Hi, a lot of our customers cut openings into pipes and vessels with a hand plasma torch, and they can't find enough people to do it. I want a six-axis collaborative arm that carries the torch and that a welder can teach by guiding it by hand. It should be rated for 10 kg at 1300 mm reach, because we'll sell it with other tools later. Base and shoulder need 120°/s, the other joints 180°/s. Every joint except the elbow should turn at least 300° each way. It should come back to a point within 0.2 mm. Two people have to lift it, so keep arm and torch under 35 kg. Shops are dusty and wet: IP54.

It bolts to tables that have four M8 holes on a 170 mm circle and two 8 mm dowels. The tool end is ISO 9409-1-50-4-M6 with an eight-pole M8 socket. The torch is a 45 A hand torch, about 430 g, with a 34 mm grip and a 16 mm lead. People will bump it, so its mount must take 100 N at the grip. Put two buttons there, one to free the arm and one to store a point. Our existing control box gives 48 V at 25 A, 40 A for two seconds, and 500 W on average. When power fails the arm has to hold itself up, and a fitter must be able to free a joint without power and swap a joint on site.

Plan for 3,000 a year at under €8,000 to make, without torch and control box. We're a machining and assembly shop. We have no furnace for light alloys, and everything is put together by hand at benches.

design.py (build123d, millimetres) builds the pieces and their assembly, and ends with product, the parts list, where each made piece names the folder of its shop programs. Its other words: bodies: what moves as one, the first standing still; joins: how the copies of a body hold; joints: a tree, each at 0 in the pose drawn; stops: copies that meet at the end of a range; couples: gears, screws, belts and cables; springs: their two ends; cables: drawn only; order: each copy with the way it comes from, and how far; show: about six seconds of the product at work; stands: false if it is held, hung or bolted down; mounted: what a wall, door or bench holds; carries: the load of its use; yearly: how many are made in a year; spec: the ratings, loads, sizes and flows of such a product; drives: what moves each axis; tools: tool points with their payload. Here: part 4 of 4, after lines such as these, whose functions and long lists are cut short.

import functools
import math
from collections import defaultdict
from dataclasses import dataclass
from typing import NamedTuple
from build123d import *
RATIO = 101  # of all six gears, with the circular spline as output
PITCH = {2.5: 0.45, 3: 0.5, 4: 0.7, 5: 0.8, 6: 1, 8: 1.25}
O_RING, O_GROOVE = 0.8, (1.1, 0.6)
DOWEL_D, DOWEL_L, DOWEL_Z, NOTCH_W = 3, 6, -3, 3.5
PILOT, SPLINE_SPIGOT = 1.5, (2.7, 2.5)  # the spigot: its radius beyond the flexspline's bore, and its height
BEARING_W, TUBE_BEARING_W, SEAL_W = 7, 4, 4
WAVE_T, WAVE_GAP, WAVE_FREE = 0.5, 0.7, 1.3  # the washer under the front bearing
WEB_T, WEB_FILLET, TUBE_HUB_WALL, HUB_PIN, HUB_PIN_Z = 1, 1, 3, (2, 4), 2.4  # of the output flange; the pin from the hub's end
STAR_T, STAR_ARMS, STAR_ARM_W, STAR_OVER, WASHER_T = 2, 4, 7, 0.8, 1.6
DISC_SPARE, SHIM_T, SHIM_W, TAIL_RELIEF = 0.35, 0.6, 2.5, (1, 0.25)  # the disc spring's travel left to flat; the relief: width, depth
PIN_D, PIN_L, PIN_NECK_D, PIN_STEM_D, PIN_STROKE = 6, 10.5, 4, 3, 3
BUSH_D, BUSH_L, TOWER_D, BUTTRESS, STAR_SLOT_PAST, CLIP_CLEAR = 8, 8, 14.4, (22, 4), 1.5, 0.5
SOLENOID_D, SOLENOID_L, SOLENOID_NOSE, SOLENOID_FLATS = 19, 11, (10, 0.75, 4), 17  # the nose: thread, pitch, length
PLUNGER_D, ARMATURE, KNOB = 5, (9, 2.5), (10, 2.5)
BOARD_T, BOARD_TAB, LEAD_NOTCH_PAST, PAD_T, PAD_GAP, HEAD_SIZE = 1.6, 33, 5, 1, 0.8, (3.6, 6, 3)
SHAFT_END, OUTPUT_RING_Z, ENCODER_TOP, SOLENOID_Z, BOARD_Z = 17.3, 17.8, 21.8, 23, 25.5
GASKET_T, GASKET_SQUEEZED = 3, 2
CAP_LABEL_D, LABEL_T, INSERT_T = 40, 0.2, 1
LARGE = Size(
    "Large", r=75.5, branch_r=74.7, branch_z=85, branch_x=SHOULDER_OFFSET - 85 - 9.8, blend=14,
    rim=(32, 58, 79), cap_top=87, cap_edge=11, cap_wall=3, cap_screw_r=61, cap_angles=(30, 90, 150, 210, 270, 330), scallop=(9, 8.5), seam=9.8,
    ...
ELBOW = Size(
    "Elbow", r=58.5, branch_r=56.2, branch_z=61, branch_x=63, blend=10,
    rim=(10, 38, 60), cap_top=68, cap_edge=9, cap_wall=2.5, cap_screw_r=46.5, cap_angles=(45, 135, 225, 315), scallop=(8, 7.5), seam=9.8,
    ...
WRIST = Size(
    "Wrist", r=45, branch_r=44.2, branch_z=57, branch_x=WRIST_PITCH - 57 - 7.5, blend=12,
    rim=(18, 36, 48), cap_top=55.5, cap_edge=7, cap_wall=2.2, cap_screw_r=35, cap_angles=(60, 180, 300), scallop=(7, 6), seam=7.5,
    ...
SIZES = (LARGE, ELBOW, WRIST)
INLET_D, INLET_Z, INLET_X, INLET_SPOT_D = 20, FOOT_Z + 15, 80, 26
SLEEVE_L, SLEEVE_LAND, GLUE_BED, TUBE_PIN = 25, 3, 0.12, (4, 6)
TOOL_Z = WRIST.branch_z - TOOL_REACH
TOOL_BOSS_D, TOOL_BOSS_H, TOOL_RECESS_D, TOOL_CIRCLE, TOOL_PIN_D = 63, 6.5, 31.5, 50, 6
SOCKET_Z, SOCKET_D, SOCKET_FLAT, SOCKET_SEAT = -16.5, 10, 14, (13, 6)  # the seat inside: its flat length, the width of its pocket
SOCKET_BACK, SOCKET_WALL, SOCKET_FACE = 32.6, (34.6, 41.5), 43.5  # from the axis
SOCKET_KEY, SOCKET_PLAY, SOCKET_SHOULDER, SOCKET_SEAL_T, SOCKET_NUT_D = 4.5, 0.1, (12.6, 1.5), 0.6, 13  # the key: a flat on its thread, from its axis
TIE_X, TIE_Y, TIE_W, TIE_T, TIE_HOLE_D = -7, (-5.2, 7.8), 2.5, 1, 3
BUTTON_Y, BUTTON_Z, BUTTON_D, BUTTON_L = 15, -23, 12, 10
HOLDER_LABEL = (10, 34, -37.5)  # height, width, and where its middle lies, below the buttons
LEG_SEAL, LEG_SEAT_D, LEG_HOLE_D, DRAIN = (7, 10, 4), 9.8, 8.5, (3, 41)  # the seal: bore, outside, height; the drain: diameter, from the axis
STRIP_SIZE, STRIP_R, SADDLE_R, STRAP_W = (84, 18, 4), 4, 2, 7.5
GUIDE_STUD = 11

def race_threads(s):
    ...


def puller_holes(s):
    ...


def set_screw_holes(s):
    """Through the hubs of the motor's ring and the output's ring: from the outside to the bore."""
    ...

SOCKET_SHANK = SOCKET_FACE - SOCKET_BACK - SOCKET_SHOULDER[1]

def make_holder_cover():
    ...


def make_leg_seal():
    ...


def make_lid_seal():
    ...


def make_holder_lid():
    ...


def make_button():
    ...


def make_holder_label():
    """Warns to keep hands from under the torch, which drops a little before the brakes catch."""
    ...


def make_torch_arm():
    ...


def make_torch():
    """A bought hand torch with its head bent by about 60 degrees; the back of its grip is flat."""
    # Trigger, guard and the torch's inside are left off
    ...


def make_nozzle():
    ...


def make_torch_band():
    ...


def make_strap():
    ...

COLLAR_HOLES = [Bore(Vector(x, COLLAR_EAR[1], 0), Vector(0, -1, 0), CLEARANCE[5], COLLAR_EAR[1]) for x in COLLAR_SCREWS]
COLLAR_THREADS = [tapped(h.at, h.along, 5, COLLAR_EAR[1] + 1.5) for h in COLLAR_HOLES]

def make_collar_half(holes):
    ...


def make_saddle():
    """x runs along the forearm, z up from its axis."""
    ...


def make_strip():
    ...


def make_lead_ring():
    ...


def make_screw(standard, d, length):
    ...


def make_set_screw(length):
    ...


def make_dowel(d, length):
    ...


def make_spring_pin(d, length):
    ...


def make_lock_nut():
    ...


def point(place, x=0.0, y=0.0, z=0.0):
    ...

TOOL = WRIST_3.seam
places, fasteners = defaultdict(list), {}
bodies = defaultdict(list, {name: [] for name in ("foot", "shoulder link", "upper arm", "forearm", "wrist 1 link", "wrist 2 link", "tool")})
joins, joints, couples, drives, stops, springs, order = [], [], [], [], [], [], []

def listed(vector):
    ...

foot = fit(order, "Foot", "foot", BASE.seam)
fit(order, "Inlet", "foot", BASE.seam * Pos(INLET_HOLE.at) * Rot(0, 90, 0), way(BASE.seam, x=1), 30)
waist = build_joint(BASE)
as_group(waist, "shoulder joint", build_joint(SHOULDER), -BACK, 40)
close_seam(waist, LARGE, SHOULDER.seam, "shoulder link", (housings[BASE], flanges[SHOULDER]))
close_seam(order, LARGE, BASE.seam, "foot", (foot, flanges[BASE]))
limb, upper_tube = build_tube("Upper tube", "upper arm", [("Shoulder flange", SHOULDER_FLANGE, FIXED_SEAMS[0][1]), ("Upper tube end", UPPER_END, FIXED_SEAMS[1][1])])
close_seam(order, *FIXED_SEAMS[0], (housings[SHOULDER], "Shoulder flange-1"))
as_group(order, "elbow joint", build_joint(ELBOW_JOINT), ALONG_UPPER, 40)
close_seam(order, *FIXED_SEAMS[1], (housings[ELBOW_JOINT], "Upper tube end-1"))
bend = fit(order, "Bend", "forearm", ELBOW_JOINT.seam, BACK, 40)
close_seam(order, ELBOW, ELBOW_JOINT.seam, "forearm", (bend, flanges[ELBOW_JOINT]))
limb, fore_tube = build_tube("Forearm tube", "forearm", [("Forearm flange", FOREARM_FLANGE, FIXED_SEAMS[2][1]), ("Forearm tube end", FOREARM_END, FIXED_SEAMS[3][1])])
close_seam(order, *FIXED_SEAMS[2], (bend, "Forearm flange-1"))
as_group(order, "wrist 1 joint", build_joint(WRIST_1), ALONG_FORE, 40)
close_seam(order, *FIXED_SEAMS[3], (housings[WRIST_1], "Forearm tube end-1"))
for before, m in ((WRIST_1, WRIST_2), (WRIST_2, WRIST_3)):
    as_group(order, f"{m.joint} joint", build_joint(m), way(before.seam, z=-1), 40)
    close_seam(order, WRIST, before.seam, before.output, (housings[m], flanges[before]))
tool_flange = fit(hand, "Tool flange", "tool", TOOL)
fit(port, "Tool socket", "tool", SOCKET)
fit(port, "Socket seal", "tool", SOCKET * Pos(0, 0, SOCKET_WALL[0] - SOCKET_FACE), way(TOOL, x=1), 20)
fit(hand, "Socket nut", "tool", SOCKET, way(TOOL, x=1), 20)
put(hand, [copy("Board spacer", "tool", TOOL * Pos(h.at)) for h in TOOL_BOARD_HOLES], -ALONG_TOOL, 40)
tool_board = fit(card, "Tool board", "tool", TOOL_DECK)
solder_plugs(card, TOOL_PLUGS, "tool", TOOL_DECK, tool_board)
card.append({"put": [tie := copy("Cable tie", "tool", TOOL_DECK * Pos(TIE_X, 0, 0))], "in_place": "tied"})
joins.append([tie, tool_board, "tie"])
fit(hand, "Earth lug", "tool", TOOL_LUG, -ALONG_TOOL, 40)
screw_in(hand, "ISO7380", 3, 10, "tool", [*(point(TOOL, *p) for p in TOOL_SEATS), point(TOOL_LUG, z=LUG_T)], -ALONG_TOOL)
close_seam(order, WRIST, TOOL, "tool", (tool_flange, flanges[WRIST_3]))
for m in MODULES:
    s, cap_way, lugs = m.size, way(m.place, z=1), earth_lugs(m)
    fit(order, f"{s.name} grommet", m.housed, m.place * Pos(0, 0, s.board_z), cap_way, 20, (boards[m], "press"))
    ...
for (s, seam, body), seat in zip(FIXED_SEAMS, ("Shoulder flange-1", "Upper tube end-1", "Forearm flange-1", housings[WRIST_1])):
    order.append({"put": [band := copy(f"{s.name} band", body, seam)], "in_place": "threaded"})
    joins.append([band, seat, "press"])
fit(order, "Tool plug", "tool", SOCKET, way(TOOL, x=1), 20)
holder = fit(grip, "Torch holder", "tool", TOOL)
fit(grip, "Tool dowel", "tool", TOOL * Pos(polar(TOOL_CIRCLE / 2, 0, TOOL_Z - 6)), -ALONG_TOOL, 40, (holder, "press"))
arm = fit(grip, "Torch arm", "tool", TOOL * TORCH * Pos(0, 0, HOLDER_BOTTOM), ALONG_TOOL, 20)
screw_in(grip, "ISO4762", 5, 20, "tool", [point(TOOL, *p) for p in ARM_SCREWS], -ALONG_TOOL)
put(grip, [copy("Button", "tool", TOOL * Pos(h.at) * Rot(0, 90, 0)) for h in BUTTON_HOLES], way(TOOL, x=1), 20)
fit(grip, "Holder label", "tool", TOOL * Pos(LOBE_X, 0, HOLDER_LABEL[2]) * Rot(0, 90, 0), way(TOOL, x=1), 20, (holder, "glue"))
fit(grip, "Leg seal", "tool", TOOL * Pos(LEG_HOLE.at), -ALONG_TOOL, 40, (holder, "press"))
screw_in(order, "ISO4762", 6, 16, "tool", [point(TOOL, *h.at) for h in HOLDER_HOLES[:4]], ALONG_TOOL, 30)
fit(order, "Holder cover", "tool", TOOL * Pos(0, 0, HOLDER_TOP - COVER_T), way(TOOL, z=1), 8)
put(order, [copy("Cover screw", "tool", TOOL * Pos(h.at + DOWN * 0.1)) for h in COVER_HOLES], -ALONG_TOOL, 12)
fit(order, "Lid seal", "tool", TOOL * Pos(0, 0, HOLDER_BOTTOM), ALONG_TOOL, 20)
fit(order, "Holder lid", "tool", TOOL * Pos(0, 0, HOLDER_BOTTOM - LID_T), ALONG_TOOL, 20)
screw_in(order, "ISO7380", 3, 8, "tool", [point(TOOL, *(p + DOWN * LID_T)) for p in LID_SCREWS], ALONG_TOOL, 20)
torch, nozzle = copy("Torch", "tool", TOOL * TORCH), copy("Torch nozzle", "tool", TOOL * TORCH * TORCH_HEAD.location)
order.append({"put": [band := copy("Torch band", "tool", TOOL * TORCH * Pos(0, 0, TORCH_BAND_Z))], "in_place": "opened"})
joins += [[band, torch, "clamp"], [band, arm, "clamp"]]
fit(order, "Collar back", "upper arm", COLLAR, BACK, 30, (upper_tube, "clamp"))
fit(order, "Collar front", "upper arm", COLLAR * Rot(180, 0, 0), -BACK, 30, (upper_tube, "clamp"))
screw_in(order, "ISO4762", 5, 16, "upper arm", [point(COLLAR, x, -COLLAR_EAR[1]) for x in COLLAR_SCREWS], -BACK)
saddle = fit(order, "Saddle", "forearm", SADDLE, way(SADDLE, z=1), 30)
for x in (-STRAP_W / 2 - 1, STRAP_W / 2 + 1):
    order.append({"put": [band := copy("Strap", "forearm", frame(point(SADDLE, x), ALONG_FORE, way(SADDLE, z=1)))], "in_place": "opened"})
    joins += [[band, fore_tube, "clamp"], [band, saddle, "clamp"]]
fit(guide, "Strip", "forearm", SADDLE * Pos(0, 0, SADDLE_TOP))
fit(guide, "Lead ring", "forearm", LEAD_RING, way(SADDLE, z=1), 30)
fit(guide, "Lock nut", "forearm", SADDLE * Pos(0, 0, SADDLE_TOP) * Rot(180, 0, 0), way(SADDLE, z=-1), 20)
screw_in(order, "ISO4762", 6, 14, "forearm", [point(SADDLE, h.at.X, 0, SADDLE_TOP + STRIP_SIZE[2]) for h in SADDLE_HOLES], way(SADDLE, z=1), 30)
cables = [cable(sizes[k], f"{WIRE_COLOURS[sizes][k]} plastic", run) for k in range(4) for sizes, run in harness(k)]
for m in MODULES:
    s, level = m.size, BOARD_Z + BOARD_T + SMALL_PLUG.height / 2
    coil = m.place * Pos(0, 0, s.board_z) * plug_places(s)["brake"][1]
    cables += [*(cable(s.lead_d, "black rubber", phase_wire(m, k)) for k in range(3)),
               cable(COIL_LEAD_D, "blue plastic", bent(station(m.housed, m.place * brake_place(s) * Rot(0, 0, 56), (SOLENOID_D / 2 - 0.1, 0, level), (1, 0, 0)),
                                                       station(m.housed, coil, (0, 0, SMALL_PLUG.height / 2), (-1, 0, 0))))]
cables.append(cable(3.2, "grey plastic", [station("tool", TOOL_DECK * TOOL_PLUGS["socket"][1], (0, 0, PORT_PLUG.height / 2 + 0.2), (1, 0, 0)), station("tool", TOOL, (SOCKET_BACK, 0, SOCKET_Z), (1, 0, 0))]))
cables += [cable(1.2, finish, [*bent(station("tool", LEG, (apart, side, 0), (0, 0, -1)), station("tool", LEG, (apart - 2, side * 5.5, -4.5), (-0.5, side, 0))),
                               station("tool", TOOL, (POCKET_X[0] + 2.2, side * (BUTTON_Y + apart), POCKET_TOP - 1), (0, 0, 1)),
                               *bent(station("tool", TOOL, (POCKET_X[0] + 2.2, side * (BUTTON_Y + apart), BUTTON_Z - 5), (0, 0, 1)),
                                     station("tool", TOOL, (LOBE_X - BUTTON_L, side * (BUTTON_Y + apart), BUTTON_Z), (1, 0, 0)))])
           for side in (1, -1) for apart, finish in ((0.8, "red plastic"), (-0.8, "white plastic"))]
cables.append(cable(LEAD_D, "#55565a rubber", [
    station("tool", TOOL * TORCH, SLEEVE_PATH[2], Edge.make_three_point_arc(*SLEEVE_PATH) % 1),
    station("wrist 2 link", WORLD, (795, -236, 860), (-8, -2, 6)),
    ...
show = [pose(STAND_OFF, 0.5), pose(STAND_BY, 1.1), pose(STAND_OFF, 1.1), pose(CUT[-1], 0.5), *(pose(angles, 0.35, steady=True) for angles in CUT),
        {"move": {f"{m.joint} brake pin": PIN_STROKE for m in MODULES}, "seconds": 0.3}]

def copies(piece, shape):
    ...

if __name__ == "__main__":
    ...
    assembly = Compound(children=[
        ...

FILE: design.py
        *copies("Holder lid", make_holder_lid()),  # Holder lid
        *copies("Lid seal", make_lid_seal()),  # Lid seal
        *copies("Holder cover", make_holder_cover()),  # Holder cover
        *copies("Leg seal", make_leg_seal()),  # Leg seal
        *copies("Holder label", make_holder_label()),  # Holder label
        *copies("Button", make_button()),  # Button
        *copies("Torch arm", make_torch_arm()),  # Torch arm
        *copies("Torch", make_torch()),  # Torch
        *copies("Torch nozzle", make_nozzle()),  # Torch nozzle
        *copies("Torch band", make_torch_band()),  # Torch band
        *copies("Collar back", make_collar_half(COLLAR_THREADS)),  # Collar back
        *copies("Collar front", make_collar_half(COLLAR_HOLES)),  # Collar front
        *copies("Saddle", make_saddle()),  # Saddle
        *copies("Strap", make_strap()),  # Strap
        *copies("Strip", make_strip()),  # Strip
        *copies("Lead ring", make_lead_ring()),  # Lead ring
        *copies("Lock nut", make_lock_nut()),  # Lock nut
        *copies("Seam pin", make_spring_pin(DOWEL_D, DOWEL_L)),  # Seam pin
        *copies("Hub pin", make_spring_pin(*HUB_PIN)),  # Hub pin
        *copies("Tube pin", make_dowel(*TUBE_PIN)),  # Tube pin
        *copies("Tool dowel", make_dowel(TOOL_PIN_D, 12)),  # Tool dowel
        *copies("Button screw M3x10", make_screw("ISO7380", 3, 10)),  # Button screw M3x10
        *copies("Button screw M3x8", make_screw("ISO7380", 3, 8)),  # Button screw M3x8
        *copies("Cap screw M3x10", make_screw("ISO4762", 3, 10)),  # Cap screw M3x10
        *copies("Cap screw M3x16", make_screw("ISO4762", 3, 16)),  # Cap screw M3x16
        *copies("Cap screw M3x20", make_screw("ISO4762", 3, 20)),  # Cap screw M3x20
        *copies("Cap screw M3x25", make_screw("ISO4762", 3, 25)),  # Cap screw M3x25
        *copies("Cap screw M4x16", make_screw("ISO4762", 4, 16)),  # Cap screw M4x16
        *copies("Cap screw M4x25", make_screw("ISO4762", 4, 25)),  # Cap screw M4x25
        *copies("Cap screw M4x30", make_screw("ISO4762", 4, 30)),  # Cap screw M4x30
        *copies("Cap screw M5x16", make_screw("ISO4762", 5, 16)),  # Cap screw M5x16
        *copies("Cap screw M5x20", make_screw("ISO4762", 5, 20)),  # Cap screw M5x20
        *copies("Cap screw M5x30", make_screw("ISO4762", 5, 30)),  # Cap screw M5x30
        *copies("Cap screw M5x40", make_screw("ISO4762", 5, 40)),  # Cap screw M5x40
        *copies("Cap screw M6x14", make_screw("ISO4762", 6, 14)),  # Cap screw M6x14
        *copies("Cap screw M6x16", make_screw("ISO4762", 6, 16)),  # Cap screw M6x16
        *copies("Countersunk screw M3x8", make_screw("ISO10642", 3, 8)),  # Countersunk screw M3x8
        *copies("Cover screw", make_screw("ISO10642", 3, 8)),  # Cover screw
        *copies("Set screw M2.5x3", make_set_screw(3)),  # Set screw M2.5x3
        *copies("Set screw M2.5x4", make_set_screw(4)),  # Set screw M2.5x4
    ])


def made(folder, material, finish, **more):
    return {"folder": folder, "material": material, "finish": finish, **more}


def bought(name, material, finish, grams=None, **more):
    return {"bought": name, "material": material, "finish": finish, **({"grams": grams} if grams else {}), **more}


def thread(male, d, pitch, z0, z1):
    return {"male": male, "d": d, "pitch": pitch, "from": [0, 0, z0], "to": [0, 0, z1]}


def tapping(holes):
    return [{"male": False, "d": h.d, "pitch": PITCH[h.d], "from": listed(h.at), "to": listed(h.at + h.along * h.thread)} for h in holes]


# The foundry delivers the gravity die castings solution-treated and aged to T6, before any machining
BAR, DIE_CAST, GRAVITY_CAST = "aluminium 6061-T6", "aluminium A380", "aluminium A356"
GREY, BLUE, RED, BRIGHT = "#86847f paint", "#a9ccd9 plastic", "#a8202c anodised aluminium", "aluminium"
# Grams of outer race, inner race, flexspline, circular spline, wave generator, stator, rotor, ball bearing
GRAMS = {LARGE: (900, 740, 200, 420, 400, 1080, 350, 33), ELBOW: (420, 330, 110, 190, 170, 560, 160, 29), WRIST: (190, 200, 55, 95, 95, 190, 40, 22)}
MOTOR_TORQUE = {LARGE: (3.9, 4.7), ELBOW: (2, 2.2), WRIST: (0.5, 0.8)}  # N m rated and peak; the gear passes on 70%


def joint_pieces(s):
    folder = lambda piece: f"{s.name.lower()}_{piece}"
    outer, inner, hat, spline, wave, stator, magnets, ball = GRAMS[s]
    gear = f"strain wave reducer, size {s.gear}, ratio 100, high-torque hollow hat type, brim {s.gear_d}, with Oldham coupling"
    race = f"crossed-roller bearing {s.cup_d + 2 * SPLINE_SPIGOT[0]:g} x {s.gear_d} with seal, for gear size {s.gear}"
    motor = f"frameless motor {s.stator[0]} x {s.stator[2]}, 48 V, wound for {RATIO * s.rating[2] // 6} rpm, {MOTOR_TORQUE[s][0]} Nm rated, {MOTOR_TORQUE[s][1]} Nm at {s.rating[3]} A rms"
    # Both kinds of bearing have C3 clearance, since their press fits take up the normal one
    bearing, thin = "ball bearing {}-2RS C3, {} x {} x 7".format(*s.bearing), f"ball bearing {s.tube_bearing[0]}-2RS C3, {s.tube_d} x {s.tube_bearing[1]} x {TUBE_BEARING_W}"
    clamp = {"clamp half": made(folder("clamp_half"), "aluminium 7075-T6", "#5c5a52 anodised aluminium"),
             "seam dowel": bought("hardened locating pin, diamond head {0} x {2}, ground press-fit shank {1} r6 x {2}".format(*s.dowel), "tool steel O1", "steel")} if s.vee else {}
    return {f"{s.name} {piece}": entry for piece, entry in {
        "housing": made(folder("housing"), GRAVITY_CAST, GREY),
        "cap": made(folder("cap"), "PP", BLUE),
        "gasket": bought(f"EPDM sponge profile {GASKET_T} x {GASKET_T}, joined to a ring of {2 * s.r:g}", "foam", "black rubber"),
        "cap label": bought(f"polypropylene label {CAP_LABEL_D}, to be fused onto polypropylene with heat, 'Prop the arm before taking this cap off'", "PP", "yellow plastic"),
        "slip ring": made(folder("slip_ring"), "acetal (POM)", "#d6d3c8 plastic", flexible=True),
        "split insert": bought(f"insert cut from NBR sheet {INSERT_T} thick, to the section of the slip ring", "rubber NBR", "black rubber"),
        "flat ring": made(folder("flat_ring"), "rubber NBR", "black rubber"),
        "band": made(folder("band"), "rubber NBR", "black rubber"),
        **clamp,
        "output flange": made(folder("output_flange"), BAR, BRIGHT),
        "wire tube": made(folder("wire_tube"), "alloy steel 42CrMo4", "steel"),
        "motor shaft": made(folder("motor_shaft"), "alloy steel 42CrMo4", "steel"),
        "carrier": made(folder("carrier"), DIE_CAST, BRIGHT),
        "brake star": made(folder("brake_star"), "spring steel", "blackened steel"),
        "drive board": made(folder("drive_board"), "FR4", "green plastic"),
        "outer race": bought(race, "bearing steel 100Cr6", "steel", outer),
        "inner race": bought(race, "bearing steel 100Cr6", "steel", inner, threads=tapping(race_threads(s))),
        "flexspline": bought(gear, "alloy steel 42CrMo4", "blackened steel", hat),
        "circular spline": bought(gear, "ductile iron", "steel", spline),
        "wave generator": bought(gear, "bearing steel 100Cr6", "steel", wave, threads=tapping(puller_holes(s))),
        "stator": bought(motor, "electrical steel M270-35A", "copper", stator),
        "rotor": bought(motor, "steel C45", "blackened steel", magnets),
        "bearing inner ring": bought(bearing, "bearing steel 100Cr6", "steel", round(0.35 * ball)),
        "bearing outer ring": bought(bearing, "bearing steel 100Cr6", "steel", round(0.65 * ball)),
        "tube bearing inner ring": bought(thin, "bearing steel 100Cr6", "steel"),
        "tube bearing outer ring": bought(thin, "bearing steel 100Cr6", "steel"),
        "brim O-ring": {"bought": f"ORING {s.o_rings[0]}x{O_RING}"},
        "spline O-ring": {"bought": f"ORING {s.o_rings[1]}x{O_RING}"},
        "thermal pad": bought(f"self-adhesive thermal pad {s.stage[1]} x {s.stage[2]} x {PAD_T}, 3 W/mK, insulating", "silicone", "#9aa7b0 rubber"),
        "shaft seal": bought(f"lip seal {s.bearing[1]} x {s.seal_d} x 4", "rubber NBR", "black rubber", 3),
        "tube seal": bought(f"lip seal {s.tube_d} x {s.nose_d} x {s.tube_seal_w}", "rubber NBR", "black rubber", 2),
        "grommet": bought(f"split strain-relief grommet {s.board_hole_d}, for four wires", "rubber NBR", "black rubber"),
        "wave washer": bought(f"wave washer for a bearing of {s.bearing[2]}, {s.wave[1]} N at {WAVE_GAP}", "spring steel", "blackened steel", flexible=True),
        "friction washer": bought(f"friction washer {s.tail_d} x {s.washer_d} x {WASHER_T} with two flats, organic lining on a steel back, friction 0.35", "spring steel", "steel"),
        "disc spring": bought("disc spring {} x {} x {}, {} high, {} N".format(s.tail_d + 0.3, *s.disc), "spring steel", "blackened steel", flexible=True),
        "brake shim": bought(f"hardened shim ring {s.tail_d} x {s.tail_d + 2 * SHIM_W:g} x {SHIM_T}, picked from a set", "spring steel", "steel"),
        "circlip": bought(f"circlip DIN 471 {s.tail_d} x {s.clip[1]}", "spring steel", "blackened steel", flexible=True),
        "motor encoder ring": bought(f"magnetic encoder ring {2 * s.encoder_r:g} on its hub, 17 bit", "stainless steel 430", "#3a3230 plastic", threads=tapping(set_screw_holes(s)[:1])),
        "output encoder ring": bought(f"absolute magnetic encoder ring on its hub, bore {s.tube_d - 1}, 19 bit", "stainless steel 430", "#3a3230 plastic", threads=tapping(set_screw_holes(s)[1:])),
    }.items()}


SOLENOID, PLASMA = "low-profile pull solenoid 19 x 11, stroke 3, 48 V, 6 N at 30 W to pull in, 1 W to hold", "plasma hand torch 45 A, 75 degree head"
BRIGHT_SCREWS = ("Button screw M3x8", "Cap screw M5x16", "Cap screw M6x14")  # of caps, collar and saddle
pieces = {
    **{name: entry for s in SIZES for name, entry in joint_pieces(s).items()},
    **{name: {"bought": "{} M{}x{}".format(*size), **({"finish": "zinc steel"} if name in BRIGHT_SCREWS else {})} for name, size in fasteners.items()},
    "Cover screw": {"bought": "ISO10642 M3x8", "finish": "#a8202c paint"},
    "Foot": made("foot", BAR, BRIGHT),
    "Bend": made("bend", GRAVITY_CAST, GREY),
    "Upper tube": made("upper_tube", BAR, BRIGHT),
    "Forearm tube": made("forearm_tube", BAR, BRIGHT),
    "Shoulder flange": made("shoulder_flange", BAR, BRIGHT),
    "Upper tube end": made("upper_tube_end", BAR, BRIGHT),
    "Forearm flange": made("forearm_flange", BAR, BRIGHT),
    "Forearm tube end": made("forearm_tube_end", BAR, BRIGHT),
    "Tool flange": made("tool_flange", BAR, BRIGHT),
    "Tool board": made("tool_board", "FR4", "green plastic"),
    "Brake pin": made("brake_pin", "alloy steel 42CrMo4", "steel"),
    "Brake spring": made("brake_spring", "spring steel", "steel"),
    "Torch holder": made("torch_holder", BAR, RED),
    "Holder lid": made("holder_lid", "aluminium 5052-H32", RED),
    "Holder cover": made("holder_cover", "aluminium 5052-H32", RED),
    "Lid seal": made("lid_seal", "foam", "black rubber"),
    "Torch arm": made("torch_arm", BAR, RED),
    "Collar back": made("collar_back", BAR, RED),
    "Collar front": made("collar_front", BAR, RED),
    "Saddle": made("saddle", BAR, RED),
    "Strip": made("strip", "stainless steel 304", "stainless steel"),
    "Solenoid": bought(SOLENOID, "mild steel S235", "zinc steel", 20, threads=[thread(True, *SOLENOID_NOSE[:2], SOLENOID_Z, SOLENOID_Z - SOLENOID_NOSE[2])]),
    "Plunger": bought(SOLENOID, "mild steel S235", "steel", 2),
    "Pin bush": bought(f"plain bush {PIN_D} x {BUSH_D} x {BUSH_L}", "phosphor bronze", "brass"),
    "Release knob": bought(f"flat knurled nut M3, {KNOB[0]} x {KNOB[1]}", "aluminium 6061-T6", RED, threads=[thread(False, PIN_STEM_D, PITCH[PIN_STEM_D], 0, KNOB[1])]),
    "Encoder head": bought("magnetic encoder read head, 3.3 V, SPI", "PBT-GF30", "black plastic"),
    "Power plug": bought("XT60 right-angle header and keyed plug, 2 ways, 30 A, 60 A peak", "PA6-GF30 V0", "yellow plastic", 7),
    "Harness plug": bought("XT30 right-angle header and keyed plug, 2 ways, 15 A, 30 A peak", "PA6-GF30 V0", "yellow plastic", 2),
    "Large motor plug": bought("MR60 right-angle header and keyed plug, 3 ways, 30 A, 60 A peak", "PA6-GF30 V0", "yellow plastic", 10),
    "Motor plug": bought("MR30 right-angle header and keyed plug, 3 ways, 15 A, 30 A peak", "PA6-GF30 V0", "yellow plastic", 3),
    "Bus plug": bought("JST GH header and latching plug, 3 ways, 1 A", "PA6-GF30 V0", "white plastic"),
    "Small plug": bought("PicoBlade header and keyed plug, 2 ways, 125 V 1 A", "PA6-GF30 V0", "white plastic"),
    "Earth lug": bought("crimp ring terminal M3, 1.5 to 2.5 mm2", "copper", "zinc steel"),
    "Bent earth lug": bought("crimp ring terminal M3, 1.5 to 2.5 mm2, bent square", "copper", "zinc steel"),
    "Cable tie": bought(f"cable tie {TIE_W} x 100", "PA6", "white plastic", flexible=True),
    "Port plug": bought("JST SH header and keyed plug, 8 ways, 1 A", "PA6-GF30 V0", "white plastic"),
    "Inlet": bought("sealed panel connector M20 x 1.5 with potted tails: two power ways, earth and three signal ways, 60 V 45 A", "brass C360", "chrome", 60, threads=[thread(True, INLET_D, 1.5, 0, -13)]),
    "Tool socket": bought("M8 socket for rear mounting, with a flat, 8 ways, 30 V 1.5 A", "brass C360", "chrome", 5, threads=[thread(True, SOCKET_D, 1, 0, -SOCKET_SHANK), thread(False, 8, 1, 0, -7)]),
    "Socket seal": bought(f"flat seal {SOCKET_D} x {SOCKET_SHOULDER[0]} x {SOCKET_SEAL_T}", "rubber NBR", "black rubber"),
    "Socket nut": bought(f"slotted ring nut M{SOCKET_D} x 1", "brass C360", "chrome", threads=[thread(False, SOCKET_D, 1, 0, SOCKET_WALL[1] - SOCKET_FACE)]),
    "Leg seal": bought("cable sealing ring {} x {} x {}".format(*LEG_SEAL), "rubber NBR", "black rubber"),
    "Tool plug": bought("M8 right-angle plug, 8 ways, 30 V 1.5 A", "brass C360", "black plastic", 8, threads=[thread(True, 8, 1, 0, -5)]),
    "Button": bought("sealed push button M12, 24 V 0.5 A", "brass C360", "#33302f plastic", 6, threads=[thread(True, BUTTON_D, 0.75, 0, -BUTTON_L)]),
    "Holder label": bought("self-adhesive aluminium label {} x {}, 'Keep hands from under the torch'".format(*HOLDER_LABEL[:2]), "aluminium 5052-H32", "#f2b705 paint"),
    "Board spacer": bought("brass spacer 3.2 x 6 x 2.5", "brass C360", "brass"),
    "Torch": bought(PLASMA, "PA6-GF30 V0", "#2f2d33 plastic", 400),
    "Torch nozzle": bought(PLASMA, "copper", "copper", 30),
    "Torch band": bought("two-screw hose clamp, 22 wide", "stainless steel 304", "stainless steel", flexible=True),
    "Strap": bought(f"worm-drive hose clamp 80 to 100, {STRAP_W} wide", "stainless steel 304", "stainless steel", 18, flexible=True),
    "Lead ring": bought("cable guide ring 30 with M6 steel stud", "PA6-GF30", "#38383a plastic", 30, threads=[thread(True, 6, 1, 0, -GUIDE_STUD)]),
    "Lock nut": {"bought": "ISO7040 M6"},
    "Seam pin": bought(f"slotted spring pin ISO 8752 {DOWEL_D} x {DOWEL_L}", "spring steel", "blackened steel"),
    "Hub pin": bought("slotted spring pin ISO 8752 {} x {}".format(*HUB_PIN), "spring steel", "blackened steel"),
    "Tube pin": {"bought": "ISO2338 {}x{}".format(*TUBE_PIN)},
    "Tool dowel": {"bought": f"ISO2338 {TOOL_PIN_D}x12"},
}

product = {
    "name": "Six-axis collaborative arm with plasma torch",
    "yearly": 3000,
    "pieces": pieces,
    "bodies": dict(bodies),
    "joins": joins,
    "joints": joints,
    "couples": couples,
    "drives": drives,
    "stops": stops,
    "springs": springs,
    "tools": [{"on": tool_flange, "at": listed(point(TOOL, z=TOOL_Z)), "payload_kg": 10}],

    # Supply: the control box, which is left out, feeds the inlet with 48 V at 25 A, 40 A for two seconds, with earth, the RS-485 pair and
    #   the 24 V RUN line. It holds the fuse and the resistor for braking. One large joint takes 21 A at peak torque and full speed; the
    #   controller plans the moves so that all six stay within the supply, and under 500 W on average.
    # 48 V and 0 V (red, black) pass from board to board: 4 mm2 and power plugs up to the elbow, then behind a 20 A fuse 1.5 mm2 and harness
    #   plugs for the wrists (16 A with all three at their peak) and the tool. The bus pair and RUN (grey, bus plugs) run beside them.
    # Earth (green and yellow, 2.5 mm2, beyond the elbow 1.5) bridges every joint, from lug to lug under each board's first screw, and so reaches carrier and housing.
    #   The seams' faces, the cross pins' holes and the tool face are left bare; the foot has it by the inlet's shell.
    # Each drive board makes 12 V, 0.3 A, for its gate drivers, and from that 3.3 V, 0.2 A, for its two controllers, bus and encoders.
    #   Motor: the board's three-phase bridge, up to 20 A rms at base and shoulder, 14 A at the elbow, 6 A at the wrists; three black wires of
    #     2.5, 1.5 and 0.75 mm2. At rated torque they carry 16.6 A (MR60 plug, 30 A), 12.7 A and 3.8 A (MR30 plugs, 15 A).
    #     The bridge's 6 W at most go through vias and the thermal pad into the carrier and the housing; a thermistor watches it.
    #   Brake: 48 V, 0.6 A for 50 ms to pull in, then pulsed to 0.12 A, through two switches in series; blue lead, small plug.
    #   Encoders: two read heads soldered under the board, over the motor's ring and the output's ring; both controllers read both.
    # Stopping has two channels. The second controller checks position, speed and current against the first, and by itself cuts the gate
    #   drivers' supply and the brake. The stop button has the drives slow the arm; then it opens two relays in the 48 V line and drops RUN,
    #   which shuts off every board's converter without software: the bridges go dead, and the pins drop.
    # The tool board makes 24 V, 0.6 A, for the M8 socket (grey lead) and ends the bus; the holder's two buttons close its two digital inputs.
    # The bus's three cores, the brake's two and the tool port's eight are each drawn as one sheathed lead
    # The torch lead brings current and air from a power source of its own; its slack limits the joints while it is fitted. The source's start
    #   input is wired to the control box, through both contacts of its safety output: any stop, and guiding by hand, puts the arc out.
    "cables": cables,
    "order": order,
    "show": show,
    "carries": [{"on": [tool_flange], "newtons": 100}],
    "stands": False,
    "mounted": [foot],
    "spec": {"grams": 30200, "volts": 48, "watts": 500, "ip": 54, "mates": [[foot, "PCD 170"], [tool_flange, "PCD 50"]]},
}
